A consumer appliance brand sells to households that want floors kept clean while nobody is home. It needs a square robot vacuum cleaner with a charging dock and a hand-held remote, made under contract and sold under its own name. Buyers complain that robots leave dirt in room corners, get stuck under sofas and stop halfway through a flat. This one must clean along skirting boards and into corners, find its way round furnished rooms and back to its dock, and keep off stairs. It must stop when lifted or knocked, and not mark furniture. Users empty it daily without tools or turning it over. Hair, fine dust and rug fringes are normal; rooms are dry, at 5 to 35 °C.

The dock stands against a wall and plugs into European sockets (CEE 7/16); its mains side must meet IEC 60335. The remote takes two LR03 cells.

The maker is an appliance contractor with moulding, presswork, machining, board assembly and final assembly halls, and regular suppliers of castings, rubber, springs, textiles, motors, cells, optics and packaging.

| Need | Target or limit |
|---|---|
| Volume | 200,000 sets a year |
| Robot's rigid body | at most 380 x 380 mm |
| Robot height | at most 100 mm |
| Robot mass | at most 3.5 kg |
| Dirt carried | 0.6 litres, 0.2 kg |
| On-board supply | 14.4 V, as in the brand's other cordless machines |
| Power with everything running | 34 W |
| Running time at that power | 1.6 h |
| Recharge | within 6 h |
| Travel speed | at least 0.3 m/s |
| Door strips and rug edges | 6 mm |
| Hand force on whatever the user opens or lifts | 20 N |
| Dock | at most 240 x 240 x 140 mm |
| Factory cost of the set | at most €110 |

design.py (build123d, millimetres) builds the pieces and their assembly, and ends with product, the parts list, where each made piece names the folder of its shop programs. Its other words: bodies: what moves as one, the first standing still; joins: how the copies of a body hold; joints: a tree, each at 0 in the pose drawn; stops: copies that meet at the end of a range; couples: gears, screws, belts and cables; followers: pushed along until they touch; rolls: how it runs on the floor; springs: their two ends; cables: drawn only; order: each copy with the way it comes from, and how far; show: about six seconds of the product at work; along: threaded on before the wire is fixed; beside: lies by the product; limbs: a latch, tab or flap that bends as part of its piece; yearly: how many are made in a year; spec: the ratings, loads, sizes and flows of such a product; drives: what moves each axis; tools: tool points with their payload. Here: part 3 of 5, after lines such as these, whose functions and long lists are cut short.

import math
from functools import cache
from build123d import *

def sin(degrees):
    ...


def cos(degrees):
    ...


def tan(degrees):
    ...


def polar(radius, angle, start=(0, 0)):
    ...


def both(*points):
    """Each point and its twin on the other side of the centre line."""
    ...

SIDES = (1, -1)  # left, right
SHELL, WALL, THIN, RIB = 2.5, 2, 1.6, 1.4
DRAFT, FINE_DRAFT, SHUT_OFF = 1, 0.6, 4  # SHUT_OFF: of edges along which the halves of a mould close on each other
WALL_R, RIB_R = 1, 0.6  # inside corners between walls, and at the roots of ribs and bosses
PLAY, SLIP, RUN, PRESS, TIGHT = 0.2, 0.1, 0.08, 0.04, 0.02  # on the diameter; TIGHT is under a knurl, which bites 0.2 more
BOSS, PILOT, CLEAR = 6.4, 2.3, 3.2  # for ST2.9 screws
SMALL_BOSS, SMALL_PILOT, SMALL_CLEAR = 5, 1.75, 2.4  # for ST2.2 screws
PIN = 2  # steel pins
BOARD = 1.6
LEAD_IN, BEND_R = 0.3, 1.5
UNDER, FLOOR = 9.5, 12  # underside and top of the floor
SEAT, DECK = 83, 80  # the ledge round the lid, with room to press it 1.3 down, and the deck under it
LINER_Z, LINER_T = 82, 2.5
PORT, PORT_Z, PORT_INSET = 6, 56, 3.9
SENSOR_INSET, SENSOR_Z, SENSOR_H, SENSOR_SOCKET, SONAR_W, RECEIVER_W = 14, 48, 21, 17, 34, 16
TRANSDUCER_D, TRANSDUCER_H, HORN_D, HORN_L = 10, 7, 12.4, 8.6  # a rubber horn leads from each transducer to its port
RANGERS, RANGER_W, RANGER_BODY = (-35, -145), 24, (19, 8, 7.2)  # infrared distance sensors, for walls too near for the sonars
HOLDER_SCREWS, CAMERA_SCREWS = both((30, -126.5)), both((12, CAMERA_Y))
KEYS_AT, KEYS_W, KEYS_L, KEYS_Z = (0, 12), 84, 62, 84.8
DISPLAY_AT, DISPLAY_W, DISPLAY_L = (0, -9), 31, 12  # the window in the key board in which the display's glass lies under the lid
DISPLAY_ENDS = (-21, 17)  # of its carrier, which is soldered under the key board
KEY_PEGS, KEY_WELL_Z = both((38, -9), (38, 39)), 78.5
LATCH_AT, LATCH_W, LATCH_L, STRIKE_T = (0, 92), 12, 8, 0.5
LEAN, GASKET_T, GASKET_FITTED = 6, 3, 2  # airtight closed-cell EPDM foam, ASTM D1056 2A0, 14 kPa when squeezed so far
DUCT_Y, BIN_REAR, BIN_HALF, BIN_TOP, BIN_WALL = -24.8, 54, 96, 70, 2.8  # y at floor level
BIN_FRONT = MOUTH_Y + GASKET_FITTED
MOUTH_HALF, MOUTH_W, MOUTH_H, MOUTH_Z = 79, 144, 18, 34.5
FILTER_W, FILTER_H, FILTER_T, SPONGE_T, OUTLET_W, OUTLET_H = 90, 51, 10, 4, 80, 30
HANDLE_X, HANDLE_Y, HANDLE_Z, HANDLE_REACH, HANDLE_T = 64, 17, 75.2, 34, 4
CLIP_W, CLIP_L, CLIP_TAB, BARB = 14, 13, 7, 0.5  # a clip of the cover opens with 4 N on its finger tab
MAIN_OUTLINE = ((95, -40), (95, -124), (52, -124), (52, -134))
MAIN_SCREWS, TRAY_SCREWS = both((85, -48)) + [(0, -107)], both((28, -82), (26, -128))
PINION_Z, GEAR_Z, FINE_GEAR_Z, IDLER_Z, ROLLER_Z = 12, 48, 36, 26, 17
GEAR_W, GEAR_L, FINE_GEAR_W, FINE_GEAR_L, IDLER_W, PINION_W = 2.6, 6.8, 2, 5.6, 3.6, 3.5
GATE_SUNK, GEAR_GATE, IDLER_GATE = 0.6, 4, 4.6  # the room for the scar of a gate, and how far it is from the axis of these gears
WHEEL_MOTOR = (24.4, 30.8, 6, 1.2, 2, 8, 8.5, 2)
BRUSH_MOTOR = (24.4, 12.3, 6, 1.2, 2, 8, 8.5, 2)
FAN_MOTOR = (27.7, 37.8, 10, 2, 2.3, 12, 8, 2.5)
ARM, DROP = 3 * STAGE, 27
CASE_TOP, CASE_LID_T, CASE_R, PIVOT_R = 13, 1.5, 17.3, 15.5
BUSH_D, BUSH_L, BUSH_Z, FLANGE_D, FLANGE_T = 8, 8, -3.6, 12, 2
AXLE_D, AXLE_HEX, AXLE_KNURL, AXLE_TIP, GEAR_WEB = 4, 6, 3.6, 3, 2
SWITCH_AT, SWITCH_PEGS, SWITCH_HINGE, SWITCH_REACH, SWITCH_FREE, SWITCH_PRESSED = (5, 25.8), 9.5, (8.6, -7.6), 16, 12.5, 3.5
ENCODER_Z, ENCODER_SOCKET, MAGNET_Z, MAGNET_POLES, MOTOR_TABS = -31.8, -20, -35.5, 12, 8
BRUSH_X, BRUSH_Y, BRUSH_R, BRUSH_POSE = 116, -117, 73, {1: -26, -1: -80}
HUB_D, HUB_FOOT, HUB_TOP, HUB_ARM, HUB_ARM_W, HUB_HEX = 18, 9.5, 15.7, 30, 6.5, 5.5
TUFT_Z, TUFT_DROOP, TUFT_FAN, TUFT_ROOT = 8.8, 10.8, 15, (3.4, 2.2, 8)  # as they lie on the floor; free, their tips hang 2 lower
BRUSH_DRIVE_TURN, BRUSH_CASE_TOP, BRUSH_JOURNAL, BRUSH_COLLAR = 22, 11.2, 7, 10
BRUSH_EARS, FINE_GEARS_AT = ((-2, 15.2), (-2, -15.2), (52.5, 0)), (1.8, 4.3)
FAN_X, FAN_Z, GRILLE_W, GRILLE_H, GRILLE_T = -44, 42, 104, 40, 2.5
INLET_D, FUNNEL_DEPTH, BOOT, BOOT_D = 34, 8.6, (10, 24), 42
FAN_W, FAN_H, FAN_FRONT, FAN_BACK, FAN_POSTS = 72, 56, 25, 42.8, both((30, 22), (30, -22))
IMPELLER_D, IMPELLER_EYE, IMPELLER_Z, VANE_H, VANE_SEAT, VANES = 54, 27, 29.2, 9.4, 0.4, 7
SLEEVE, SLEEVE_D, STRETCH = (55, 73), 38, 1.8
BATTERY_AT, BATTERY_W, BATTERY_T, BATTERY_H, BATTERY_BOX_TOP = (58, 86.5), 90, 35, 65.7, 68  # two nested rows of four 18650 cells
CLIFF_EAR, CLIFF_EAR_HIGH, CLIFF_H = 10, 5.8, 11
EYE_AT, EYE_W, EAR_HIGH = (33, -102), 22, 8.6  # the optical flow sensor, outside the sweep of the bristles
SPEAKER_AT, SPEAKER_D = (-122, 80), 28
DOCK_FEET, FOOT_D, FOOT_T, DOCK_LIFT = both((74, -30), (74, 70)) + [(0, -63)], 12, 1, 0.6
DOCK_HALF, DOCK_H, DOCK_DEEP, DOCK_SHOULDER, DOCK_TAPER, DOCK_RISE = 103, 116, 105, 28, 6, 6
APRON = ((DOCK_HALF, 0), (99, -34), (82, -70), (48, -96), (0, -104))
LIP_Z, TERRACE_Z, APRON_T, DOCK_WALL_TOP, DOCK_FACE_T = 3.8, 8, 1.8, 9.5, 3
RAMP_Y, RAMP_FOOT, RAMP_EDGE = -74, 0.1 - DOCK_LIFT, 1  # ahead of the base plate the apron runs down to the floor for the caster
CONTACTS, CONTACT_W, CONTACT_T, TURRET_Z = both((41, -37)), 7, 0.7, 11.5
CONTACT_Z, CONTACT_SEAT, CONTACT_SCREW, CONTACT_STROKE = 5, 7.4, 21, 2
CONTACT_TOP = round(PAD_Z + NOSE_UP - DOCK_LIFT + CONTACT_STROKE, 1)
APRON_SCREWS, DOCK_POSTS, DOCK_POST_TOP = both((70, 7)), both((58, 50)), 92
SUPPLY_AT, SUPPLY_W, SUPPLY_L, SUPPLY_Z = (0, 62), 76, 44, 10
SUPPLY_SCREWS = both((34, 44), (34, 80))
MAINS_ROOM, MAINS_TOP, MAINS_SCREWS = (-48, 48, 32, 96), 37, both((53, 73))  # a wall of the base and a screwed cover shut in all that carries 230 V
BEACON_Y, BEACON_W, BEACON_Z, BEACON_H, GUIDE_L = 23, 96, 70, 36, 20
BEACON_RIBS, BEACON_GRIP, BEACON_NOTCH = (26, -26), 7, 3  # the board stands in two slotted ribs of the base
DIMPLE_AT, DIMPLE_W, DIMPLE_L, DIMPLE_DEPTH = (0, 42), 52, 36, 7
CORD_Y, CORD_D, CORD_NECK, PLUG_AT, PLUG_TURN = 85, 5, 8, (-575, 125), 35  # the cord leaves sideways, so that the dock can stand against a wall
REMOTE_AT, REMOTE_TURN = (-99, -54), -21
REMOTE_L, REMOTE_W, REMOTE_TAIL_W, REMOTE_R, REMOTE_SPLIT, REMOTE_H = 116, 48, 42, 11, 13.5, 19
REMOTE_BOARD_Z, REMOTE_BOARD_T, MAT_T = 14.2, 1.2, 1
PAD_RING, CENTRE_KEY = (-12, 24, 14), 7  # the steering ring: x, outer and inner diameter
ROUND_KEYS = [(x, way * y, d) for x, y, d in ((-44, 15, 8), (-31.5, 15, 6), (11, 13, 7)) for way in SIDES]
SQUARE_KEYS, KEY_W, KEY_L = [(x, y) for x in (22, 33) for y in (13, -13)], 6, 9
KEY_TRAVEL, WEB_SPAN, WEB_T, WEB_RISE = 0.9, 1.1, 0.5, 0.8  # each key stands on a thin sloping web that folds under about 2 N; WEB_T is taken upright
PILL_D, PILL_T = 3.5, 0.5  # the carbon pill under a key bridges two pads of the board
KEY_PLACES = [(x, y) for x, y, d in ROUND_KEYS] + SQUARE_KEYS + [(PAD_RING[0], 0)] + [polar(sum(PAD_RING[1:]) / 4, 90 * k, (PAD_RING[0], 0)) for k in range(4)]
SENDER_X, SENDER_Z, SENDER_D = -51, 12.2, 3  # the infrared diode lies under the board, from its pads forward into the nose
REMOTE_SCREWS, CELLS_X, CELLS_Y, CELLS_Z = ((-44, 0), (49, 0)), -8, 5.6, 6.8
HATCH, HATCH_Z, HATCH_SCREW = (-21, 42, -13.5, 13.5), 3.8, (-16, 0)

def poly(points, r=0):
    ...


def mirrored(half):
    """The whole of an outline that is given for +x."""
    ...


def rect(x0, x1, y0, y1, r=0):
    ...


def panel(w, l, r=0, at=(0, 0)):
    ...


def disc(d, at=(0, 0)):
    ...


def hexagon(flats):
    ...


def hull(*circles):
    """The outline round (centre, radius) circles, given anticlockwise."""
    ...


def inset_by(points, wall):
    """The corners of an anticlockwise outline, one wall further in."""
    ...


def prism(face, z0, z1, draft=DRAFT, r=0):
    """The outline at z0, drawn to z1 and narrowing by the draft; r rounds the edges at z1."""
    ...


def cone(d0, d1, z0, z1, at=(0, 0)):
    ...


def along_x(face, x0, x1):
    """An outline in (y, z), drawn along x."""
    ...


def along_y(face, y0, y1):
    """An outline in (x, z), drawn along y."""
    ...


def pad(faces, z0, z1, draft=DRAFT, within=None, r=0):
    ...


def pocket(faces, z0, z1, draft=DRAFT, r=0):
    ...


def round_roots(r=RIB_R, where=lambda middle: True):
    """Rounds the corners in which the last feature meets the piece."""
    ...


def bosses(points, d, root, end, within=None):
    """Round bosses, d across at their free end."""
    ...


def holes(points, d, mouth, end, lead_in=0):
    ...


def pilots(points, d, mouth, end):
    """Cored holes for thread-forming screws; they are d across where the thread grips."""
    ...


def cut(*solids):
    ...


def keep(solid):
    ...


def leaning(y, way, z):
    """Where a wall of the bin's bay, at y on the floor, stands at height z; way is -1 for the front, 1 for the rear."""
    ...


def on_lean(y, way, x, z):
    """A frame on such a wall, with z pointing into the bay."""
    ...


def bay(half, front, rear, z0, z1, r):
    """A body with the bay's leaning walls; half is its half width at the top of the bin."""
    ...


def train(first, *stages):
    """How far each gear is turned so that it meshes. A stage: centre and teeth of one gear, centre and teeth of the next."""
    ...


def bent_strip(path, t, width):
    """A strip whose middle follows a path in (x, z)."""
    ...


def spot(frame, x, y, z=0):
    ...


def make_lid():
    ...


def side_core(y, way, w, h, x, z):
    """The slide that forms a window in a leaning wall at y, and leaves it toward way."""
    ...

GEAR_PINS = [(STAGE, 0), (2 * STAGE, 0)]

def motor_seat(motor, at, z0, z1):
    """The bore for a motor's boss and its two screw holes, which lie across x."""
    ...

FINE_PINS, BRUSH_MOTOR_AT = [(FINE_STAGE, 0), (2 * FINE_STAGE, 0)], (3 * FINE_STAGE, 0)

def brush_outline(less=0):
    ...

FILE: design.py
@cache
def make_brush_case_lid():
    top = BRUSH_CASE_TOP + CASE_LID_T
    with BuildPart() as lid:
        pad([brush_outline()] + [hull((at, 3.4), ((min(at[0] + 3, BRUSH_MOTOR_AT[0] + 6), at[1] * 0.4), 4.6)) for at in BRUSH_EARS], BRUSH_CASE_TOP, top, 0)
        for at, z in zip(FINE_PINS, FINE_GEARS_AT):
            bosses([at], 4.4, BRUSH_CASE_TOP + 1, z + FINE_GEAR_L + PLAY)
        motor_seat(BRUSH_MOTOR, BRUSH_MOTOR_AT, BRUSH_CASE_TOP, top)
        holes(FINE_PINS, PIN + SLIP, 0, top)
        holes([(0, 0)], 3 + PLAY, BRUSH_CASE_TOP, top, LEAD_IN)
        holes(BRUSH_EARS, CLEAR, BRUSH_CASE_TOP, top)
    return lid.part


TUFT_PLACES = [Rot(0, 0, 120 * k) * Pos(HUB_ARM, 0, TUFT_Z) * Rot(0, TUFT_DROOP, 0) for k in range(3)]


@cache
def make_tuft(strands=3):
    """A bunch of nylon bristles that fans out along x."""
    (w, t, root), reach = TUFT_ROOT, (BRUSH_R - HUB_ARM) / cos(TUFT_DROOP)
    with BuildPart() as tuft:
        pad(poly([(-root, -w / 2), (3, -w / 2), (reach, -TUFT_FAN / 2), (reach, TUFT_FAN / 2), (3, w / 2), (-root, w / 2)]), -t / 2, t / 2, 0)
        for y in (TUFT_FAN * (k / strands - 0.5) for k in range(1, strands)):
            pocket(poly([(reach * 0.3, y * 0.42), (reach + 1, y - 0.25), (reach + 1, y + 0.25)]), -t, t, 0)
        keep(along_y(poly([(-root, -t), (3, -t), (3, -t / 2), (reach, -0.7), (reach, 0.7), (3, t / 2), (3, t), (-root, t)]), -TUFT_FAN, TUFT_FAN))
    return tuft.part


@cache
def make_brush_hub():
    rise = (HUB_ARM - HUB_D / 2) * tan(TUFT_DROOP)
    with BuildPart() as hub:
        with BuildSketch(Plane.XZ):
            Polygon((0, HUB_FOOT), (HUB_D / 2 + 1, HUB_FOOT), (HUB_ARM - 0.6, TUFT_Z - 2.3), (HUB_ARM, TUFT_Z), (HUB_ARM - 0.6, TUFT_Z + 2.5), (HUB_D / 2 + 1, TUFT_Z + 2.2 + rise), (HUB_D / 2 - 1, HUB_TOP), (0, HUB_TOP), align=None)
        revolve(axis=Axis.Z)
        with BuildSketch(mode=Mode.PRIVATE) as star:
            Circle(HUB_D / 2)
            with PolarLocations(HUB_ARM / 2 + 1, 3):
                Rectangle(HUB_ARM, HUB_ARM_W)
        keep(prism(star.face(), TUFT_Z - 3, HUB_TOP + 1))
        pocket(hexagon(HUB_HEX + 0.1), HUB_TOP, HUB_FOOT + 1.7, FINE_DRAFT)
        holes([(0, 0)], SMALL_CLEAR, HUB_FOOT, HUB_TOP)
        cut(*[place * make_tuft() for place in TUFT_PLACES])
    return hub.part


# ---------------------------------------------------------------- fan


@cache
def make_fan_grille():
    w, h = GRILLE_W - 14, GRILLE_H - 10
    with BuildPart() as grille:
        pad(panel(GRILLE_W, GRILLE_H, 5), 0, -GRILLE_T)
        pad(panel(GRILLE_W - 3.8, GRILLE_H - 3.8, 3.2), 0, 1, 0)  # locates it in the funnel
        pocket([panel(w / 4 - RIB, h / 6 - RIB + 0.2, at=(w * (i - 1.5) / 4, h * (k - 2.5) / 6)) for i in range(4) for k in range(6)], -GRILLE_T, 1)
    return grille.part


@cache
def make_fan_funnel():
    with BuildPart() as funnel:
        pad(panel(GRILLE_W, GRILLE_H, 5), -3, FUNNEL_DEPTH, r=THIN)
        bosses([(0, 0)], INLET_D, FUNNEL_DEPTH - 1, BOOT[0] + 6)
        round_roots(THIN / 2)
        pocket(panel(GRILLE_W - 3.2, GRILLE_H - 3.2, 3.4), -3, FUNNEL_DEPTH - THIN, r=THIN / 2)
        pocket(disc(INLET_D - 3), 0, BOOT[1], FINE_DRAFT)
        cut(Rot(-LEAN, 0, 0) * prism(panel(2 * GRILLE_W, 2 * GRILLE_H), 0, -10, 0))
    return funnel.part


@cache
def make_inlet_boot():
    z0, z1 = BOOT
    with BuildPart() as boot:
        with BuildSketch(Plane.XZ):
            Polygon(((INLET_D - STRETCH) / 2, z0), (BOOT_D / 2, z0), (BOOT_D / 2, z0 + 5.5), (BOOT_D / 2 + 2.5, z0 + 5.5), (BOOT_D / 2 + 2.5, z0 + 8), (BOOT_D / 2 - 1, z0 + 8.5), (BOOT_D / 2 - 1, z1), ((INLET_D - STRETCH) / 2, z1), align=None)
        revolve(axis=Axis.Z)
    return boot.part


@cache
def make_fan_front_plate():
    back = FAN_FRONT + WALL
    with BuildPart() as plate:
        pad(panel(FAN_W, FAN_H, 7), FAN_FRONT, back)
        bosses([(0, 0)], INLET_D, FAN_FRONT + 1, BOOT[1] - 6)
        round_roots(THIN / 2)
        bosses(FAN_POSTS, BOSS, back - 1, FAN_BACK)
        round_roots()
        struts = both(*[(x, way * y) for x, y in ((16, FAN_H / 2 - 1.6), (FAN_W / 2 - 1.6, 6.3)) for way in SIDES])
        pad([panel(1.8, 1.8, at=at) for at in struts], back - 1, FAN_BACK, FINE_DRAFT)  # struts brace the plates across the open ring outlet
        pocket(disc(INLET_D - 3), back, BOOT[0], FINE_DRAFT)
        pilots(FAN_POSTS, PILOT, FAN_BACK, back)
    return plate.part


@cache
def make_fan_back_plate():
    with BuildPart() as plate:
        pad(panel(FAN_W, FAN_H, 7), FAN_BACK, FAN_BACK + WALL)
        bosses([(0, 0)], FAN_MOTOR[0] + 3.6, FAN_BACK + 1, FAN_BACK + WALL + 4)
        pocket(disc(FAN_MOTOR[0] + 0.4), FAN_BACK + WALL + 4, FAN_BACK + WALL)
        motor_seat(FAN_MOTOR, (0, 0), FAN_BACK, FAN_BACK + WALL)
        holes(FAN_POSTS, CLEAR, FAN_BACK, FAN_BACK + WALL)
    return plate.part


def vanes(t):
    """They curve backward."""
    with BuildSketch(mode=Mode.PRIVATE) as vane:
        SlotArc(Edge.make_three_point_arc(polar(11.5, 0), polar(17.5, -32), polar(IMPELLER_D / 2 - 1, -58)), t)
    return [Rot(0, 0, 360 * k / VANES) * vane.face() for k in range(VANES)]


@cache
def make_impeller():
    disc_z, shaft_end = IMPELLER_Z + VANE_H, FAN_BACK + WALL - FAN_MOTOR[5]
    with BuildPart() as impeller:
        pad(disc(IMPELLER_D + 2), disc_z + RIB, disc_z)
        add([prism(vane, disc_z + 0.5, IMPELLER_Z - VANE_SEAT) for vane in vanes(RIB)] + [cone(8, 5.4, disc_z + 0.5, shaft_end)])
        round_roots(RIB / 2)
        keep(prism(disc(IMPELLER_D), disc_z + RIB, IMPELLER_Z - 1))
        holes([(0, 0)], FAN_MOTOR[4] - TIGHT, disc_z + RIB, shaft_end, LEAD_IN)
    return impeller.part


@cache
def make_impeller_shroud():
    with BuildPart() as shroud:
        pad(disc(IMPELLER_D), IMPELLER_Z, IMPELLER_Z - RIB)
        pocket(vanes(RIB - 0.2), IMPELLER_Z, IMPELLER_Z - VANE_SEAT)  # the vanes are welded into these grooves
        bosses([(0, 0)], IMPELLER_EYE + 2.4, IMPELLER_Z - 1, FAN_FRONT + 0.5)
        pocket(disc(IMPELLER_EYE + 0.1), IMPELLER_Z, FAN_FRONT)
    return shroud.part


@cache
def make_motor_sleeve():
    z0, z1 = SLEEVE
    with BuildPart() as sleeve:
        pad(panel(SLEEVE_D + 4, SLEEVE_D + 4, 7), z1 - 5.7, z0)
        pad(disc(SLEEVE_D), z1 - 5.7, z1, 0)
        pocket([disc(8, polar(21, 45 + 90 * k)) for k in range(4)], z0, z1 - 8)
        holes([(0, 0)], FAN_MOTOR[0] - STRETCH, z0, z1)
    return sleeve.part


# ---------------------------------------------------------------- dust bin

BIN_INLET = on_lean(BIN_FRONT + BIN_WALL, -1, 0, MOUTH_Z)
BIN_OUTLET = on_lean(BIN_REAR - BIN_WALL, 1, FAN_X, FLOOR + BIN_WALL + FILTER_H / 2 * cos(LEAN))
SPONGE_W, SPONGE_H = FILTER_W - 5, FILTER_H - 5
# The holder carries the sponge. Its ribs wedge behind two rails of the bin and press the filter on its gasket with 7 N, so that both stay in when the bin is emptied
HOLDER_SEAT = BIN_OUTLET * Pos(0, 0, GASKET_FITTED + FILTER_T)
CAGE_T, WEDGE, WEDGE_X, RAIL_W, RAIL_T, RAIL_H = SPONGE_T + 1.8, 0.6, FILTER_W / 2 - 1.6, 4, 2.6, 50
RAIL_Y, RAIL_Z = spot(HOLDER_SEAT, 0, -FILTER_H / 2, CAGE_T + WEDGE)[1:]
FLAP_W, FLAP_H, FLAP_T, FLAP_RISE = MOUTH_W + 6, MOUTH_H + 10, 0.5, 2.5


def bin_cores():
    return side_core(BIN_FRONT, -1, MOUTH_W, MOUTH_H, 0, MOUTH_Z), side_core(BIN_REAR, 1, OUTLET_W, OUTLET_H, FAN_X, FAN_Z)


@cache
def make_bin():
    floor = FLOOR + BIN_WALL
    with BuildPart() as box:
        add(bay(BIN_HALF, BIN_FRONT, BIN_REAR, FLOOR, BIN_TOP, 5))
        pad([panel(2.4, CLIP_W + 4, at=(side * BIN_HALF, HANDLE_Y)) for side in SIDES], BIN_TOP, BIN_TOP - CLIP_L, FINE_DRAFT)  # ledges for the cover's clips
        room = bay(BIN_HALF - BIN_WALL, BIN_FRONT + BIN_WALL, BIN_REAR - BIN_WALL, floor, BIN_TOP + 1, 5 - BIN_WALL)
        cut(room.fillet(WALL_R, room.faces().sort_by(Axis.Z)[0].edges()))
        # the filter's slot: a rail on the side wall, a rail on a wall of its own, and a guide at the foot
        inside, edge = bay(BIN_HALF - 1, BIN_FRONT + 1, BIN_REAR - 1, FLOOR + 1, BIN_TOP, 4), FILTER_W / 2 + 0.2
        face = RAIL_Y + (RAIL_Z - floor + 0.5) * tan(FINE_DRAFT)
        angle = [(edge - RAIL_W, face - RAIL_T), (edge + RAIL_T, face - RAIL_T), (edge + RAIL_T, BIN_REAR + 9), (edge, BIN_REAR + 9), (edge, face), (edge - RAIL_W, face)]
        pad([poly([(FAN_X + x, y) for x, y in angle]), rect(-BIN_HALF - 1, FAN_X - edge + RAIL_W, face - RAIL_T, face)], floor - 0.5, floor + RAIL_H, FINE_DRAFT, within=inside)
        round_roots(where=lambda at: at.Z < floor + RAIL_H - 1 and (at.X > FAN_X + edge + 1 or at.Y < face - RAIL_T + 1))  # on the side away from the filter
        pad([rect(-BIN_HALF, FAN_X - edge, y, y + THIN) for y in (face + 3.5, face + 11)], floor - 0.5, floor + 11, FINE_DRAFT, within=inside)
        cut(*bin_cores())
    return box.part


@cache
def make_filter_holder():
    """A cage for the sponge, open toward the filter; y runs up the wall."""
    w, h, rise = SPONGE_W - 4, SPONGE_H - 2, FILTER_H * tan(LEAN + FINE_DRAFT)
    wedge = poly([(-FILTER_H / 2, 1), (FILTER_H / 2, 1), (FILTER_H / 2, CAGE_T + WEDGE + rise), (-FILTER_H / 2, CAGE_T + WEDGE)])
    with BuildPart() as holder:
        pad(panel(FILTER_W, FILTER_H, 2), 0, CAGE_T)
        add([along_x(wedge, x - WALL, x + WALL) & prism(panel(THIN, FILTER_H - 4, at=(x, 0)), CAGE_T - 1, CAGE_T + WEDGE + rise, FINE_DRAFT) for x in (WEDGE_X, -WEDGE_X)])
        pad(panel(24, THIN, at=(0, FILTER_H / 2 - 1.4)), CAGE_T - 1, CAGE_T + 7)  # finger tab
        pocket(panel(SPONGE_W + 0.2, SPONGE_H + 0.2, SHEET_R - 0.5), 0, SPONGE_T, FINE_DRAFT)
        pocket([panel(w / 4 - THIN, h / 2 - THIN, 1, (w * (i - 1.5) / 4, h * (k - 0.5) / 2)) for i in range(4) for k in range(2)], CAGE_T, SPONGE_T - 0.5)
    return holder.part


def handle_pins(d):
    """The pins that form the holes for the handle's pivots."""
    return [along_x(disc(d, (HANDLE_Y, HANDLE_Z)), side * (HANDLE_X - HANDLE_T - 0.5), side * (HANDLE_X + 4.5)) for side in SIDES]


@cache
def make_bin_cover():
    top, front, rear, arm = BIN_TOP + WALL, leaning(BIN_FRONT, -1, BIN_TOP), leaning(BIN_REAR, 1, BIN_TOP), BIN_HALF + 1.35
    catch, lip = BIN_TOP - CLIP_L, BIN_WALL + 0.2
    barb = [(arm - 0.2, catch), (arm - 0.25 - BARB, catch), (arm - 0.25 - BARB, catch - 0.5), (arm + 0.3, catch - 2.6)]
    clip = [(arm, top), *barb, (arm + 1.4, catch - CLIP_TAB), (arm + 2.6, catch - CLIP_TAB), (arm + 1.6, catch - 2.6), (arm + 1.4, top)]
    over = spot(HOLDER_SEAT, 0, FILTER_H / 2, CAGE_T)
    with BuildPart() as cover:
        pad([rect(-BIN_HALF, BIN_HALF, front, rear - GATE_SUNK, 5)] + [panel(2 * arm + 2.8, CLIP_W + 6, at=(0, HANDLE_Y))], top, BIN_TOP, 0)  # the rear edge, with the gate's scar, stands back from the bin's
        pad(rect(lip - BIN_HALF, BIN_HALF - lip, front + lip, rear - lip, 3.2), BIN_TOP, BIN_TOP - 2, LEAN)
        pocket(rect(lip + THIN - BIN_HALF, BIN_HALF - lip - THIN, front + lip + THIN, rear - lip - THIN, 2), BIN_TOP - 2, BIN_TOP)
        pad([rect(x - RIB / 2, x + RIB / 2, over[1] - 1, over[1] + 11) for x in (FAN_X - 30, FAN_X + 30)], BIN_TOP + 0.5, over[2] + 0.1, FINE_DRAFT)  # over the filter and its holder
        for side in SIDES:
            pocket(panel(1.8, CLIP_W + 1.2, at=(side * (arm - 0.9), HANDLE_Y)), top, BIN_TOP, 0)  # the steel over the barb comes through here
            add(along_y(poly([(side * x, z) for x, z in clip]), HANDLE_Y - CLIP_W, HANDLE_Y + CLIP_W) & prism(panel(8, CLIP_W, at=(side * arm, HANDLE_Y)), BIN_TOP, catch - CLIP_TAB - 1, SHUT_OFF))
        pad([panel(3.4, 7.4, 1, (side * (HANDLE_X + 1.9), HANDLE_Y)) for side in SIDES], top - 1, HANDLE_Z + 3)
        pad([panel(12, 2, at=(0, HANDLE_Y + way * (HANDLE_REACH - 4))) for way in SIDES], top - 1, HANDLE_Z - HANDLE_T / 2)  # the handle lies on these
        cut(*handle_pins(PIN - TIGHT))
    return cover.part


@cache
def make_bin_handle():
    tail = HANDLE_Y - 2.2
    with BuildPart() as handle:
        with BuildSketch(mode=Mode.PRIVATE) as bail:
            add(rect(-HANDLE_X, HANDLE_X, tail - 20, HANDLE_Y + HANDLE_REACH, 14))
            add(rect(HANDLE_T - HANDLE_X, HANDLE_X - HANDLE_T, tail - 30, HANDLE_Y + HANDLE_REACH - 8, 10), mode=Mode.SUBTRACT)
            add(rect(-HANDLE_X - 1, HANDLE_X + 1, tail - 30, tail), mode=Mode.SUBTRACT)
        pad(bail.face(), HANDLE_Z - HANDLE_T / 2, HANDLE_Z + HANDLE_T / 2)
        cut(*handle_pins(PIN + PLAY))
    return handle.part


SHEET_R = 2


def cut_sheet(w, h, t):
    with BuildPart() as sheet:
        with BuildSketch():
            RectangleRounded(w, h, SHEET_R)
        extrude(amount=t)
    return sheet.part


@cache
def make_inlet_flap():
    return cut_sheet(FLAP_W, FLAP_H, FLAP_T)


@cache
def make_sponge():
    return cut_sheet(SPONGE_W, SPONGE_H, SPONGE_T)


# ---------------------------------------------------------------- charging dock

DOCK_FOOT = WALL  # top of the base plate
DOCK_TOP = Pos(0, 0, DOCK_H) * Rot(DOCK_RISE, 0, 0)  # the hood's top rises to the rear
DOCK_LEAN = Pos(0, 0, DOCK_FOOT) * Rot(FINE_DRAFT, 0, 0)  # the plane where the hood meets the front wall and the window


def hood_body(wall):
    """The hood's outside, or with a wall its room; it runs on past the front."""
    foot = DOCK_FOOT - wall
    with BuildPart() as body:
        pad(rect(wall - DOCK_HALF - wall * tan(DOCK_TAPER), DOCK_HALF - wall + wall * tan(DOCK_TAPER), -60, DOCK_DEEP - wall + wall * tan(DOCK_TAPER), 46 - wall), foot, DOCK_H + 20, DOCK_TAPER)
        split(bisect_by=Plane(DOCK_TOP * Pos(0, 0, -wall)), keep=Keep.BOTTOM)
        fillet(body.faces().sort_by(Axis.Z)[-1].edges(), DOCK_SHOULDER - wall)
    return body.part.solid()


def dimple(grow, z0, z1, r=0):
    """The finger hollow in the hood's top."""
    rings = [DOCK_TOP * Pos(0, 0, z) * panel(DIMPLE_W + (more := 2 * (grow + z * tan(35))), DIMPLE_L + more, (DIMPLE_L + more) / 2 - 1, DIMPLE_AT).outer_wire() for z in (z0, z1)]
    hollow = Solid.make_loft(rings, ruled=True)
    return hollow.fillet(r, hollow.faces().sort_by(Axis(Plane(DOCK_TOP).origin, Plane(DOCK_TOP).z_dir))[0].edges()) if r else hollow


def dock_face(less=0):
    """The hood's outline as seen from the front, in (x, z) above the base plate."""
    high = DOCK_H - DOCK_FOOT - less
    face = poly(mirrored([(DOCK_HALF - less, 0), (DOCK_HALF - less - high * tan(DOCK_TAPER), high)]))
    return face.fillet_2d(DOCK_SHOULDER - less, face.vertices().group_by(Axis.Y)[-1])


def apron_outline():
    return Face(Wire([Edge.make_spline(mirrored(APRON)), Edge.make_line((-DOCK_HALF, 0), (DOCK_HALF, 0))]))


def terrace(wall):
    """The two lobes that carry the contacts, with the caster's channel between them."""
    slope, grow, foot = 40, wall * 0.47, DOCK_FOOT + 1 - 2 * bool(wall)
    lobes = prism(poly(inset_by(mirrored([(74, -70), (94, -34), (98, 30)]), 0.7 * bool(wall)), 14), foot, TERRACE_Z - wall, slope)
    channel = prism(rect(-31 - grow, 31 + grow, -130, -14 + grow, 30 + grow), TERRACE_Z - wall, DOCK_FOOT - 2, slope)
    return lobes - channel


def mains_outline(less=0):
    x0, x1, y0, y1 = MAINS_ROOM
    return rect(x0 + less, x1 - less, y0 + less, y1 - less, 4 - less)


@cache
def supply_notch():
    return prism(panel(8, 5, at=(MAINS_ROOM[1], SUPPLY_AT[1])), SUPPLY_Z, SUPPLY_Z + 8, SHUT_OFF)


def make_supply_cover():
    """Its rim holds the cord's sleeve down; only the low-voltage lead leaves it, by a notch far from the mains side."""
    with BuildPart() as cover:
        pad(mains_outline(), SUPPLY_Z, MAINS_TOP, r=WALL_R + WALL)
        pad([panel(12, 9, 3, (x - math.copysign(1.5, x), y)) for x, y in MAINS_SCREWS], SUPPLY_Z, SUPPLY_Z + WALL)
        pocket(mains_outline(WALL), SUPPLY_Z, MAINS_TOP - WALL, r=WALL_R)
        cut(supply_notch())
        holes(MAINS_SCREWS, CLEAR, SUPPLY_Z, SUPPLY_Z + WALL)
    return cover.part


@cache
def make_dock_base():
    with BuildPart() as base:
        pad([apron_outline() & rect(-DOCK_HALF - 5, DOCK_HALF + 5, RAMP_Y + 0.4, 0), rect(-DOCK_HALF, DOCK_HALF, -60, DOCK_DEEP, 46) & rect(-DOCK_HALF, DOCK_HALF, 0, DOCK_DEEP)], 0, DOCK_FOOT, 0)
        pad([panel(THIN, 30, at=(side * (DOCK_HALF - WALL - 1.5), 36)) for side in SIDES] + [panel(50, THIN, at=(0, DOCK_DEEP - WALL - 1.5))], 1, DOCK_FOOT + 3, 3)  # locate the hood
        round_roots()
        add([cone(13.6, 10, 1, DOCK_POST_TOP, at) for at in DOCK_POSTS])
        round_roots(WALL_R)
        cut(*[cone(10, 6.6, 0, DOCK_POST_TOP - WALL, at) for at in DOCK_POSTS])
        holes(DOCK_POSTS, CLEAR, DOCK_POST_TOP - 3, DOCK_POST_TOP)
        pad([panel(3.2, 12, at=(x, BEACON_Y + BOARD / 2)) for x in BEACON_RIBS], 1, BEACON_Z + BEACON_NOTCH + BEACON_GRIP, FINE_DRAFT)
        round_roots()
        pocket(panel(BEACON_W, BOARD + 0.25, at=(0, BEACON_Y + BOARD / 2)), BEACON_Z + BEACON_NOTCH + BEACON_GRIP, BEACON_Z + BEACON_NOTCH, FINE_DRAFT)
        wall = prism(mains_outline(-0.15), 1, SUPPLY_Z)
        add(wall)
        round_roots(WALL_R)
        pocket(mains_outline(WALL), SUPPLY_Z, DOCK_FOOT, r=WALL_R)
        cut(prism(panel(8, 13, at=(MAINS_ROOM[0] + 1, CORD_Y)), SUPPLY_Z, DOCK_FOOT) - (wall - prism(mains_outline(WALL), SUPPLY_Z, DOCK_FOOT)))  # the sleeve's flanges stand close to the wall
        pocket(panel(8, CORD_NECK + 0.3, at=(MAINS_ROOM[0], CORD_Y)), SUPPLY_Z, DOCK_FOOT, FINE_DRAFT)
        pocket([disc(FOOT_D + 0.6, at) for at in DOCK_FEET], 0, FOOT_T - DOCK_LIFT)
        for points, top, boss, pilot in ((SUPPLY_SCREWS + MAINS_SCREWS, SUPPLY_Z, BOSS, PILOT), (APRON_SCREWS, TERRACE_Z - APRON_T, SMALL_BOSS, SMALL_PILOT), ([(x, CONTACT_SCREW) for x, y in CONTACTS], CONTACT_SEAT, BOSS, SMALL_PILOT)):
            bosses(points, boss, 1, top)
            pilots(points, pilot, top, 0.95)
        pad([panel(RIB, 6, at=(x + side * (CONTACT_W / 2 + 0.85), CONTACT_SCREW - 13)) for x, y in CONTACTS for side in SIDES], 1, CONTACT_Z + 0.8)  # guide the contacts
    return base.part


@cache
def make_dock_apron():
    ear, tip = APRON_SCREWS[0][1] + 5, APRON[-1][1] - 1
    slope = (LIP_Z - RAMP_FOOT - RAMP_EDGE) / (RAMP_Y - APRON[-1][1])
    ramp = [(tip, RAMP_FOOT), (RAMP_Y - (DOCK_FOOT - RAMP_FOOT) / slope, RAMP_FOOT), (RAMP_Y, DOCK_FOOT), (1, DOCK_FOOT), (1, LIP_Z), (RAMP_Y, LIP_Z), (tip, RAMP_FOOT + RAMP_EDGE - slope)]
    with BuildPart() as apron:
        pad(apron_outline(), RAMP_FOOT, LIP_Z, 0)
        keep(along_x(poly(ramp), -DOCK_HALF - 5, DOCK_HALF + 5))
        add(terrace(0))
        round_roots(WALL_R, lambda at: at.Z > DOCK_FOOT + 1.1 and at.Y < 0)
        wall = prism(rect(-DOCK_HALF - 1, DOCK_HALF + 1, -DOCK_FACE_T, 0), DOCK_FOOT, DOCK_WALL_TOP, FINE_DRAFT)
        add(wall & (Pos(0, 0, DOCK_FOOT) * along_y(dock_face(0.3), -5, 5)))
        round_roots(WALL_R, lambda at: abs(at.X) < 1 and abs(at.Z - TERRACE_Z) < 0.01)
        pad([panel(CONTACT_W + 12, 36, 8, (x, y - 1.5)) for x, y in CONTACTS], TERRACE_Z - 1, TURRET_Z, 30)
        round_roots(WALL_R)
        under = terrace(APRON_T)
        cut(under.fillet(APRON_T / 2, under.faces().sort_by(Axis.Z)[-1].edges()))
        pocket([panel(CONTACT_W + 7.6, 31.6, 5.8, (x, y - 1.5)) for x, y in CONTACTS], TERRACE_Z - APRON_T - 0.2, TURRET_Z - APRON_T, 25, APRON_T / 2)
        pocket(poly(mirrored([(0, ear), (80, ear), (80, 0), (DOCK_HALF + 5, 0), (DOCK_HALF + 5, 40)])), DOCK_WALL_TOP, 0, 0)  # only the lip for the screws runs on behind the wall
        pocket([panel(CONTACT_W + 1, 19, 1, at) for at in CONTACTS], TERRACE_Z, TURRET_Z + 1)
        pocket(rect(-6, 6, -2, 1), DOCK_WALL_TOP, DOCK_WALL_TOP - GATE_SUNK)  # room for the scar of the window's gate
        holes(APRON_SCREWS, SMALL_CLEAR, TERRACE_Z, TERRACE_Z - 3)
    return apron.part


@cache
def make_dock_hood():
    with BuildPart() as hood:
        add(hood_body(0))
        cut(hood_body(WALL))
        add(dimple(2.4, -1, -DIMPLE_DEPTH - WALL))
        round_roots(WALL_R)
        cut(dimple(0, 1, -DIMPLE_DEPTH, WALL_R))
        bosses(DOCK_POSTS, BOSS - 0.4, DOCK_H + 10, DOCK_POST_TOP, within=hood_body(1))
        round_roots()
        pilots(DOCK_POSTS, PILOT, DOCK_POST_TOP, DOCK_H)
        ends = [(side * (BEACON_W / 2 + 0.2), BEACON_Y + BOARD / 2) for side in SIDES]
        pad([panel(4.2, 6, at=at) for at in ends], DOCK_H + 10, BEACON_Z + BEACON_H - 18, FINE_DRAFT, within=hood_body(1))  # grooved ribs for the board
        pocket(panel(BEACON_W + 0.7, BOARD + 0.6, at=(0, BEACON_Y + BOARD / 2)), BEACON_Z + BEACON_H - 19, BEACON_Z + BEACON_H + 0.1, FINE_DRAFT)
        pocket(panel(BEACON_W + 2.6, BOARD + 2.6, at=(0, BEACON_Y + BOARD / 2)), BEACON_Z + BEACON_H - 18.1, BEACON_Z + BEACON_H - 15.5, 25)  # lead-in
        pocket(panel(24, CORD_D + 2.5, at=(8 - DOCK_HALF, CORD_Y)), 0, DOCK_FOOT + CORD_NECK, SHUT_OFF)
        cut(DOCK_LEAN * prism(rect(-120, 120, -70, 0), -5, DOCK_H + 20, 0))
    return hood.part


@cache
def make_dock_window():
    """Lying on its back: y up, z to the front."""
    upper = rect(-DOCK_HALF - 1, DOCK_HALF + 1, DOCK_WALL_TOP - DOCK_FOOT + 0.2, DOCK_H)
    with BuildPart() as window:
        pad(dock_face(), 0, 2.6, 3)
        fillet(window.faces().sort_by(Axis.Z)[-1].edges().sort_by(Axis.Y)[1:], 2.2)
        keep(prism(upper, 0, 3))
        pad((dock_face(WALL + 0.2) - dock_face(WALL + 1.7)) & rect(-DOCK_HALF, DOCK_HALF, DOCK_WALL_TOP + 2, DOCK_H), 0, -2.5, 0)  # the lip in the hood
    return window.part


GUIDE_Z, GUIDE_TABS, GUIDE_TAB_W, EMITTER_Z, EMITTER_PITCH = 84, (-12, 12), 5, 90, 10


@cache
def make_beam_guide():
    """A baffled channel that narrows the middle emitter's beam; y from the board to the front is negative."""
    with BuildPart() as guide:
        pad([rect(-17, 17, -GUIDE_L, 0)] + [panel(GUIDE_TAB_W - PLAY, 6, at=(x, 0)) for x in GUIDE_TABS], 0, THIN, 0)
        for side in SIDES:
            pad([panel(RIB, GUIDE_L - 1, at=(side * 4.6, -GUIDE_L / 2))] + [panel(3.4, 1.2, at=(side * 2.9, y)) for y in (-11, -14.5, -18)], 1, 11, FINE_DRAFT)
    return guide.part


CONTACT_TAIL = TURRET_Z - APRON_T - CONTACT_T + 0.3  # it presses 0.3 up against the turret's roof
CONTACT_PATH = [(x, z + CONTACT_T / 2) for x, z in (
    (-CONTACT_SCREW - 8, CONTACT_SEAT), (4 - CONTACT_SCREW, CONTACT_SEAT), (8 - CONTACT_SCREW, CONTACT_Z), (28.5, CONTACT_Z),
    (32, CONTACT_TOP - CONTACT_T), (38, CONTACT_TOP - CONTACT_T), (45.5, CONTACT_TAIL), (50, CONTACT_TAIL))]


@cache
def make_dock_contact():
    """A leaf spring with a hump, which gives 1 N under the robot's pad; x runs to the front."""
    with BuildPart() as contact:
        add(bent_strip(CONTACT_PATH, CONTACT_T, CONTACT_W))
        holes([(-CONTACT_SCREW, 0)], SMALL_CLEAR, 0, CONTACT_TOP)
    return contact.part


# ---------------------------------------------------------------- remote control


def remote_outline(less=0):
    corners = [(-REMOTE_L / 2, -REMOTE_W / 2), (REMOTE_L / 2, -REMOTE_TAIL_W / 2), (REMOTE_L / 2, REMOTE_TAIL_W / 2), (-REMOTE_L / 2, REMOTE_W / 2)]
    return poly(inset_by(corners, less), REMOTE_R - less)


def remote_body(wall):
    """The bottom shell's outside, or with a wall its room: deep round the cells, rising toward the sender."""
    ramp = poly([(HATCH[0] - 4, wall), (REMOTE_L, wall), (REMOTE_L, 20), (-REMOTE_L / 2 - 2, 20), (-REMOTE_L / 2 - 2, 8 + wall)])
    return prism(remote_outline(wall), REMOTE_SPLIT, -1, 12) & along_y(ramp, -30, 30)


def key_faces(grow):
    return [disc(d + grow, (x, y)) for x, y, d in ROUND_KEYS] + [panel(KEY_W + grow, KEY_L + grow, 2 + grow / 2, at) for at in SQUARE_KEYS]


@cache
def make_remote_bottom():
    (x0, x1, y0, y1), inside, seat = HATCH, remote_body(0.8), REMOTE_SPLIT - 2.5
    cells = (CELLS_X - 3.2, CELLS_X + 47.6, -11.3, 11.3)
    with BuildPart() as shell:
        add(remote_body(0))
        room = remote_body(1.5)
        level, ramp = (set(face.edges()) for face in room.faces() if face.normal_at().Z < -0.5)
        cut(room.fillet(THIN / 2, level ^ ramp))
        pad(rect(x0 - RIB, x1 + RIB, y0 - RIB, y1 + RIB, 3), 1, HATCH_Z + RIB)
        round_roots()
        pad(rect(cells[0] - RIB, cells[1] + RIB, cells[2] - RIB, cells[3] + RIB, 2), HATCH_Z, REMOTE_BOARD_Z - 2.1)
        round_roots()
        bosses([HATCH_SCREW], SMALL_BOSS, HATCH_Z, HATCH_Z + 5)
        bosses(REMOTE_SCREWS, 7.6, 0.5, seat, within=inside)
        bosses([(-34, side * 14) for side in SIDES], 3, 0.5, REMOTE_SPLIT, within=inside)
        bosses([(-34, side * 14) for side in SIDES], 2.9, REMOTE_SPLIT, REMOTE_BOARD_Z)
        pocket(rect(x0 - 0.1, x1 + 0.1, y0 - 0.1, y1 + 0.1, 2), -1, HATCH_Z)
        pocket(rect(*cells, 1), 0, REMOTE_BOARD_Z - 2)
        pad([panel(2, 2 * cells[3] + 2, at=(CELLS_X + x, 0)) for x in (10, 34)], REMOTE_BOARD_Z - 2.1, REMOTE_BOARD_Z, 0)  # bridges over the cells, under the board
        pocket([disc(5, at) for at in REMOTE_SCREWS], -1, seat - 1.5)
        holes(REMOTE_SCREWS, SMALL_CLEAR, 0, seat)
        pilots([HATCH_SCREW], SMALL_PILOT, HATCH_Z, HATCH_Z + 6)
        pocket(panel(8, SENDER_D + 1.5, at=(-REMOTE_L / 2 + 1, 0)), REMOTE_SPLIT + 1, SENDER_Z - SENDER_D / 2 - 0.6, SHUT_OFF)  # for the sender
    return shell.part


@cache
def make_remote_top():
    under, (x, outer, inner) = REMOTE_H - THIN, PAD_RING
    mat = REMOTE_BOARD_Z + REMOTE_BOARD_T + MAT_T
    with BuildPart() as shell:
        pad(remote_outline(), REMOTE_SPLIT, REMOTE_H, 8)
        fillet(shell.faces().sort_by(Axis.Z)[-1].edges(), 1.2)
        pocket(remote_outline(1.5), REMOTE_SPLIT, under, 8, THIN / 2)
        bosses(REMOTE_SCREWS, SMALL_BOSS - 0.2, under + 0.5, REMOTE_SPLIT - 2.5)
        pilots(REMOTE_SCREWS, SMALL_PILOT, REMOTE_SPLIT - 2.5, under)
        pad([panel(1.2, 34, at=(rib, 0)) for rib in (-37.2, 4, 16.7, 27.5, 39)], under + 0.5, mat)  # hold the keymat down
        round_roots()
        pocket(key_faces(0.5) + [disc(outer + 0.5, (x, 0))], under - 0.5, REMOTE_H + 1)
        pocket(panel(8, SENDER_D + 1.4, at=(-REMOTE_L / 2 + 1, 0)), REMOTE_SPLIT - 1, SENDER_Z + SENDER_D / 2 + 0.4)  # for the sender
    return shell.part


@cache
def make_remote_hatch():
    x0, x1, y0, y1 = HATCH
    with BuildPart() as hatch:
        pad(rect(x0 + 0.2, x1 - GATE_SUNK + 0.1, y0 + 0.2, y1 - 0.2, 2), 0, HATCH_Z)  # the end with the gate's scar stands back
        pocket(rect(x0 + 1.5, x1 - 1.8, y0 + 1.5, y1 - 1.5, 1), HATCH_Z, 1.5)
        bosses([HATCH_SCREW], 7.4, 1, HATCH_Z)
        pocket(disc(4.8, HATCH_SCREW), 0, HATCH_Z - 1.5)
        holes([HATCH_SCREW], SMALL_CLEAR, 0, HATCH_Z)
    return hatch.part


MAT_Z = REMOTE_BOARD_Z + REMOTE_BOARD_T

PILL_PLACES = [Pos(*at, MAT_Z + KEY_TRAVEL) for at in KEY_PLACES]


@cache
def make_key_pill():
    with BuildPart() as pill:
        pad(disc(PILL_D), 0, PILL_T, 0)
    return pill.part


def steering_ring(*flank):
    """Both flanks alike: (how far out from the ring, height), from the bottom up."""
    x, outer, inner = PAD_RING
    with BuildPart(mode=Mode.PRIVATE) as part:
        with BuildSketch(Plane.XZ):
            Polygon(*[(outer / 2 + out, z) for out, z in flank], *[(inner / 2 - out, z) for out, z in flank[::-1]], align=None)
        revolve(axis=Axis.Z)
    return Pos(x, 0) * part.part


@cache
def make_keymat():
    """A sheet with a chamber under each key. The key hangs over it on its web, and only the pill can reach the board."""
    top, x = REMOTE_H + 1.3, PAD_RING[0]
    knee, under = MAT_Z + MAT_T - WEB_T, MAT_Z + MAT_T - WEB_T + WEB_RISE
    keys = lambda grow: key_faces(grow) + [disc(CENTRE_KEY + grow, (x, 0))]
    webs = lambda z: [Solid.make_loft([Pos(0, 0, z) * foot.outer_wire(), Pos(0, 0, z + WEB_RISE) * key.outer_wire()], ruled=True) for foot, key in zip(keys(2 * WEB_SPAN), keys(0))]
    with BuildPart() as mat:
        pad(remote_outline(2.4) & rect(SENDER_X + 1.4, 43, -30, 30), MAT_Z, MAT_Z + MAT_T, 0)
        add(webs(MAT_Z + MAT_T))
        pad(keys(0), under + WEB_T, top, 2)
        add(steering_ring((WEB_SPAN, MAT_Z + MAT_T), (0, under + WEB_T), (-0.1, top - 0.3)))
        pocket(keys(2 * WEB_SPAN), MAT_Z, knee, 0)
        cut(*webs(knee))
        cut(steering_ring((WEB_SPAN, MAT_Z), (WEB_SPAN, knee), (0, under)))
        cut(*[place * make_key_pill() for place in PILL_PLACES])
        holes(REMOTE_SCREWS[:1], SMALL_BOSS + 0.4, MAT_Z, top)
    return mat.part


def remote_seat():
    x, y = polar(8, REMOTE_TURN, REMOTE_AT)
    point, normal = max((hit for face in make_lid().faces() for hit in face.find_intersection_points(Axis((x, y, 0), (0, 0, 1)))), key=lambda hit: hit[0].Z)
    along = Vector(cos(REMOTE_TURN), sin(REMOTE_TURN))
    return Location(Plane(point, x_dir=along - normal * along.dot(normal), z_dir=normal)) * Pos(-8, 0, 0)


# ---------------------------------------------------------------- circuit boards, bare


def bare_board(outline, drilled=(), thickness=BOARD):
    with BuildPart() as board:
        pad(outline, 0, thickness, 0)
        for at, d in drilled:
            holes([at], d, 0, thickness)
    return board.part


MAIN_HOLES = [(at, CLEAR) for at in MAIN_SCREWS]
ENCODER_HOLES = [((0, 0), 7)]
KEY_HOLES = [((x - KEYS_AT[0], KEYS_AT[1] - y), 2.2) for x, y in KEY_PEGS]
DISPLAY_WINDOW = (DISPLAY_AT[0] - KEYS_AT[0], KEYS_AT[1] - DISPLAY_AT[1])
REMOTE_HOLES = [(REMOTE_SCREWS[0], SMALL_BOSS + 0.4)]
GUIDE_SLOTS = [(x, GUIDE_Z + THIN / 2 - BEACON_Z) for x in GUIDE_TABS]


@cache
def make_main_board():
    return bare_board(poly(mirrored(MAIN_OUTLINE), 2), MAIN_HOLES)


@cache
def make_sonar_board():
    return bare_board(rect(-SONAR_W / 2, SONAR_W / 2, 0, SENSOR_H, 1))


@cache
def make_receiver_board():
    return bare_board(rect(-RECEIVER_W / 2, RECEIVER_W / 2, 0, SENSOR_H, 1))


@cache
def make_encoder_board():
    return bare_board(hull(((0, 0), 14), ((-14, 0), 11)), ENCODER_HOLES + [((0, way * MOTOR_TABS), 2.2) for way in SIDES])


@cache
def make_key_board():
    return bare_board(panel(KEYS_W, KEYS_L, 4) - panel(DISPLAY_W, DISPLAY_L, 1, DISPLAY_WINDOW), KEY_HOLES)


@cache
def make_dock_board():
    return bare_board(rect(-BEACON_W / 2, BEACON_W / 2, 0, BEACON_H, 1).cut(*[panel(GUIDE_TAB_W, THIN, at=at) for at in GUIDE_SLOTS], *[panel(2, 2 * BEACON_NOTCH, 0.5, (x, 0)) for x in BEACON_RIBS]))


@cache
def make_remote_board():
    return bare_board(remote_outline(2.4) & rect(-54, 44, -30, 30), REMOTE_HOLES, REMOTE_BOARD_T)


# ---------------------------------------------------------------- bought parts


def screw(d, length, head, high, point):
    with BuildPart() as part:
        with BuildSketch(Plane.XZ):
            Polygon((0, -length), (d * (0.1 if point > 1 else 0.38), -length), (d / 2, point - length), (d / 2, 0), (head / 2, 0), (head / 2, high * 0.55), (head * 0.33, high), (0, high), align=None)
        revolve(axis=Axis.Z)
        pocket([panel(head * 0.5, d * 0.2), panel(d * 0.2, head * 0.5)], high, high * 0.4, 0)  # cross recess
    return part.part


@cache
def tapping(d, length):
    """ISO 7049 pan head."""
    return screw(d, length, *{2.9: (5.5, 2.4), 2.2: (4.2, 1.8)}[d], 0.8 * d)


@cache
def pan_head(d, length):
    """ISO 7045."""
    return screw(d, length, 2 * d, {2: 1.6, 2.5: 2.1}[d], 0.12 * d)


@cache
def dowel(length, d=PIN):
    with BuildPart() as part:
        pad(disc(d), 0, length, 0)
        chamfer(part.edges().filter_by(GeomType.CIRCLE), 0.2)
    return part.part


@cache
def ring(bore, d, length):
    with BuildPart() as part:
        pad(disc(d) - disc(bore), 0, length, 0)
    return part.part


@cache
def make_axle_bush():
    with BuildPart() as bush:
        add(ring(AXLE_D, BUSH_D, BUSH_L))
        pad(disc(FLANGE_D) - disc(AXLE_D), BUSH_L - FLANGE_T, BUSH_L, 0)
    return bush.part


@cache
def make_dock_foot():
    with BuildPart() as foot:
        add(cone(FOOT_D, FOOT_D - 1.9, 0, -FOOT_T))
    return foot.part


@cache
def motor_can(motor):
    """Its face on z = 0, the can below; screws and terminals lie along y."""
    d, length, boss, boss_h, shaft, reach, screws, thread = motor
    with BuildPart() as can:
        pad(disc(d), 0, 2.5 - length, 0)
        fillet(can.faces().sort_by(Axis.Z)[-1].edges(), 0.8)
        pad(disc(d - 1), 2.5 - length, -length, 0)
        pad(disc(boss), boss_h, -length - 2, 0)
        pad([panel(2, 0.4, at=(0, way * MOTOR_TABS)) for way in SIDES], -length, -length - (4 if length > 20 else 2.5), 0)
        holes([(0, 0)], shaft + 0.04, boss_h, -length - 2)
        holes([(0, way * screws) for way in SIDES], thread, 0, -4)
    return can.part


@cache
def motor_shaft(motor, tail=0):
    with BuildPart() as shaft:
        pad(disc(motor[4]), motor[5], -motor[1] - 1.5 - tail, 0)
        chamfer(shaft.edges().filter_by(GeomType.CIRCLE), 0.2)
        pad(disc(motor[4] + PRESS), motor[3] + 0.4, motor[5] - 0.3, 0)
    return shaft.part


def motor_threads(motor):
    return [{"male": False, "d": motor[7], "pitch": {2: 0.4, 2.5: 0.45}[motor[7]], "from": [0, way * motor[6], 0], "to": [0, way * motor[6], -4]} for way in SIDES]


@cache
def make_drop_switch():
    """Subminiature microswitch 20 x 10 with its terminals, lever side down."""
    with BuildPart() as case:
        pad(rect(-9.9, 9.9, -7.3, 2.9, 0.4), -3.2, 3.2, 0)
        pad([rect(x - 0.25, x + 0.25, 2, 9.3) for x in (-8, -0.8, 8)], -1.6, 1.6, 0)
        holes([(way * SWITCH_PEGS / 2, 0) for way in SIDES], 2.35, -4, 4)
        holes([SWITCH_HINGE], 1.3, -1.9, 1.9)
    return case.part


@cache
def make_drop_lever():
    with BuildPart() as lever:
        pad([disc(1.2), rect(-SWITCH_REACH, 0, -0.15, 0.15)], -1.8, 1.8, 0)
    return lever.part


@cache
def make_power_switch():
    """Rocker switch 15 x 10.5; the rim's underside on z = 0."""
    with BuildPart() as housing:
        pad(panel(15, 10.5, 1), 0, 1.5, 0)
        pad(panel(13.2, 8.2), 0, -10.5, 0)
        add([along_y(poly([(way * 6.5, -THIN), (way * 7.3, -THIN - 0.6), (way * 6.5, -6.8)]), -1.9, 1.9) for way in SIDES])  # snap wedges
        pocket(panel(11.2, 6.8), 1.5, -4, 0)
        cut(along_y(disc(1.3, (0, 0.75)), -3.85, 3.85))
        pad([panel(0.8, 2.8, at=(x, 0)) for x in (0, 5)], -10, -16.5, 0)
    return housing.part


@cache
def make_power_rocker():
    with BuildPart() as rocker:
        add(along_y(disc(10.9) & poly([(0, 1.05), (5.5, 2.1), (5.5, -2), (-5.5, -2), (-5.5, 2.1)]), -3.25, 3.25))
        add(along_y(disc(1.2), -3.8, 3.8))
    return rocker.part


@cache
def make_battery():
    """Its socket lies at the door's end, in the lead's shaft."""
    with BuildPart() as pack:
        pad(panel(BATTERY_W, BATTERY_T, 4), 0, BATTERY_H, 0)
        chamfer(pack.faces().filter_by(Plane.XY).edges(), 0.8)
        pad(rect(BATTERY_W / 2 - 1, BATTERY_W / 2 + 9, -5.9, 5.9, 0.5), 2, 14, 0)
    return pack.part


@cache
def make_speaker():
    """Its rim on z = 0, the magnet above."""
    with BuildPart() as speaker:
        with BuildSketch(Plane.XZ):
            Polygon((SPEAKER_D / 2 - 2, 0), (SPEAKER_D / 2, 0), (SPEAKER_D / 2, 1.2), (11, 3.2), (6.75, 3.2), (6.75, 5), (0, 5), (0, 0.8), (5, 1.6), align=None)
        revolve(axis=Axis.Z)
    return speaker.part


def floor_sensor(w, l, high, nose, ear, ear_high, hole):
    with BuildPart() as sensor:
        pad(panel(w, l, 1), 0, high, 0)
        pad(panel(*nose, 2), 0, -1.8, 0)
        pad(rect(0, ear + hole, -hole, hole, hole - 0.3), ear_high, ear_high + WALL, 0)
        holes([(ear, 0)], hole, ear_high, high)
    return sensor.part


@cache
def make_cliff_sensor():
    return floor_sensor(14, 9, CLIFF_H, (10.1, 5.1), CLIFF_EAR, CLIFF_EAR_HIGH, SMALL_CLEAR)


@cache
def make_flow_sensor():
    return floor_sensor(EYE_W, EYE_W, 14, (13.6, 13.6), EYE_W / 2 + 4, EAR_HIGH, CLEAR)


@cache
def make_range_sensor():
    """On its carrier board, with a socket behind; the lenses look along z."""
    w, l, high = RANGER_BODY
    with BuildPart() as sensor:
        pad(rect(-RANGER_W / 2, RANGER_W / 2, 0, SENSOR_H, 1), 0, BOARD, 0)
        pad(panel(w, l, 1, (0, PORT_Z - SENSOR_Z)), BOARD, BOARD + high, 0)
        pocket([disc(6, at) for at in both((5, PORT_Z - SENSOR_Z))], BOARD + high, BOARD + high - 0.6, 45)
        pad(panel(7.9, 4.5, at=(0, SENSOR_SOCKET)), 0, -6, 0)
    return sensor.part


@cache
def make_display():
    """The top of its carrier on z = 0; the glass looks up."""
    with BuildPart() as display:
        pad(rect(*DISPLAY_ENDS, -DISPLAY_L / 2, DISPLAY_L / 2, 0.5), 0, -1.2, 0)
        pad(panel(DISPLAY_W - 1, DISPLAY_L - 0.5), 0, 1.45, 0)
    return display.part


@cache
def make_transducer():
    """Its can on z = 0; the two pins in the board are not drawn"""
    with BuildPart() as can:
        pad(disc(TRANSDUCER_D - SLIP), 0, TRANSDUCER_H, 0)
        pocket(disc(TRANSDUCER_D - 2.4), TRANSDUCER_H, TRANSDUCER_H - 0.5, 0)
    return can.part


@cache
def make_camera():
    """A board camera: its board's top on z = 0."""
    with BuildPart() as camera:
        pad(panel(30, 18, 1), 0, -1, 0)
        pad(panel(13, 13, 1), 0, 5.8, 0)
        pad(disc(8.6), 3, 10, 0)
        pocket(disc(5.4), 10, 9.4, 45)
        holes([(x, 0) for x, y in CAMERA_SCREWS], SMALL_CLEAR, -1, 0)
    return camera.part


@cache
def make_latch():
    """Push-push latch; its flange's top on z = 0."""
    with BuildPart() as latch:
        pad(panel(LATCH_W + 2, LATCH_L + 2), 0, -0.8, 0)
        pad(panel(LATCH_W, LATCH_L), -0.8, -18, 0)
        add([along_y(poly([(way * 5.9, -WALL), (way * 6.6, -WALL - 0.3), (way * 5.9, -7)]), -2, 2) for way in SIDES])  # snap wedges
        pocket(panel(8.2, 5.2), 0, -11.7, 0)
    return latch.part


@cache
def make_latch_plunger():
    with BuildPart() as plunger:
        pad(panel(8, 5), LINER_Z - STRIKE_T - DECK, -10.5, 0)
    return plunger.part


@cache
def make_strike():
    return cut_sheet(14, 10, STRIKE_T)


@cache
def make_filter():
    pleats = 28
    step = (FILTER_W - 6) / pleats
    with BuildPart() as cartridge:
        pad(panel(FILTER_W, FILTER_H, 2) - panel(FILTER_W - 6, FILTER_H - 6), 0, FILTER_T, 0)
        folds = [(3 - FILTER_W / 2 + step * k / 2, 1.5 + (FILTER_T - 3) * (k % 2)) for k in range(2 * pleats + 1)]
        add(along_y(poly([(x, z - 0.8) for x, z in folds] + [(x, z + 0.8) for x, z in folds[::-1]]), 3 - FILTER_H / 2, FILTER_H / 2 - 3))
    return cartridge.part


@cache
def make_mains_supply():
    with BuildPart() as supply:
        pad(panel(SUPPLY_W, SUPPLY_L, 1), 0, BOARD, 0)
        pad(panel(22, 24, 2), BOARD, 22, 0)  # transformer
        pad([disc(13, (-21, 6)), disc(8, (20, 8)), disc(8, (20, -2))], BOARD, 19, 0)  # capacitors
        pad([panel(7, 12, at=(side * 33, 0)) for side in SIDES], BOARD, 10, 0)  # mains and output sockets
        holes([(x - SUPPLY_AT[0], y - SUPPLY_AT[1]) for x, y in SUPPLY_SCREWS], CLEAR, 0, BOARD)
    return supply.part


@cache
def make_cord_sleeve():
    """Moulded on the cord; its neck lies in the notch of the wall round the supply, y outward."""
    with BuildPart() as sleeve:
        add(along_y(panel(CORD_NECK, CORD_NECK), -2, 2))
        add([along_y(rect(-6, 6, -CORD_NECK / 2, 6, 1), y0, y1) for y0, y1 in ((-4, -1.25), (1.25, 4))])
        add(Rot(-90, 0, 0) * cone(CORD_NECK - 0.2, CORD_D + 1.4, 4, 20))
        cut(along_y(disc(CORD_D), -5, 21))
    return sleeve.part


@cache
def make_plug():
    """CEE 7/16, lying flat: its pins toward -x."""
    with BuildPart() as plug:
        add(along_x(poly(mirrored([(13, 0), (17.6, 6.85), (13, 13.7)]), 1), 0, 20))
        add(Solid.make_loft([Plane.YZ.offset(x) * panel(w, h, 3, (0, 6.85)).outer_wire() for x, w, h in ((20, 26, 13.7), (34, 12, 10), (52, 7.4, 7.4))], ruled=True))
        add([along_x(disc(4, (way * 9.3, 6.85)), -19, 1) for way in SIDES])
    return plug.part


@cache
def make_cell():
    """IEC LR03."""
    with BuildPart() as cell:
        pad(disc(10.3), 0, 43.1, 0)
        chamfer(cell.edges().filter_by(GeomType.CIRCLE), 0.4)
        pad(disc(3.7), 43, 44.3, 0)
    return cell.part


@cache
def make_sender_diode():
    """T-1 package with bent leads, which rise to the board at x = 0; the lens looks toward -x."""
    r, base, tip = SENDER_D / 2, -1.3, -6.4
    with BuildPart() as diode:
        with BuildSketch():
            with BuildLine():
                Polyline((tip, 0), (base, 0), (base, r + 0.3), (base - 1, r + 0.3), (base - 1, r), (tip + r, r))
                RadiusArc((tip + r, r), (tip, 0), -r)
            make_face()
        revolve(axis=Axis.X)
        leg = [(base - 0.5, -0.25), (0.25, -0.25), (0.25, REMOTE_BOARD_Z - SENDER_Z), (-0.25, REMOTE_BOARD_Z - SENDER_Z), (-0.25, 0.25), (base - 0.5, 0.25)]
        add([along_y(poly(leg), way * 1.27 - 0.25, way * 1.27 + 0.25) for way in SIDES])
    return diode.part


def cell_contact(d0, d1):
    """A terminal that hangs from the remote's board; x toward the cell, whose end is at 0."""
    with BuildPart() as contact:
        add(along_x(rect(-3.5, 3.5, -3.5, REMOTE_BOARD_Z - CELLS_Z), -2.7, -2.3))
        add(Rot(0, 90, 0) * cone(d0, d1, -2.4, 0))
    return contact.part


@cache
def make_cell_spring():
    return cell_contact(6.6, 4.4)


@cache
def make_cell_plate():
    return cell_contact(4, 3)


# ---------------------------------------------------------------- where the pieces stand

ARM_MOTOR_TAIL = -MAGNET_Z + 3 - WHEEL_MOTOR[1] - 1.5
WHEEL_TURNS = train(0, ((ARM, 0), GEAR_Z, GEAR_PINS[1], PINION_Z), (GEAR_PINS[1], GEAR_Z, GEAR_PINS[0], PINION_Z), (GEAR_PINS[0], GEAR_Z, (0, 0), PINION_Z))
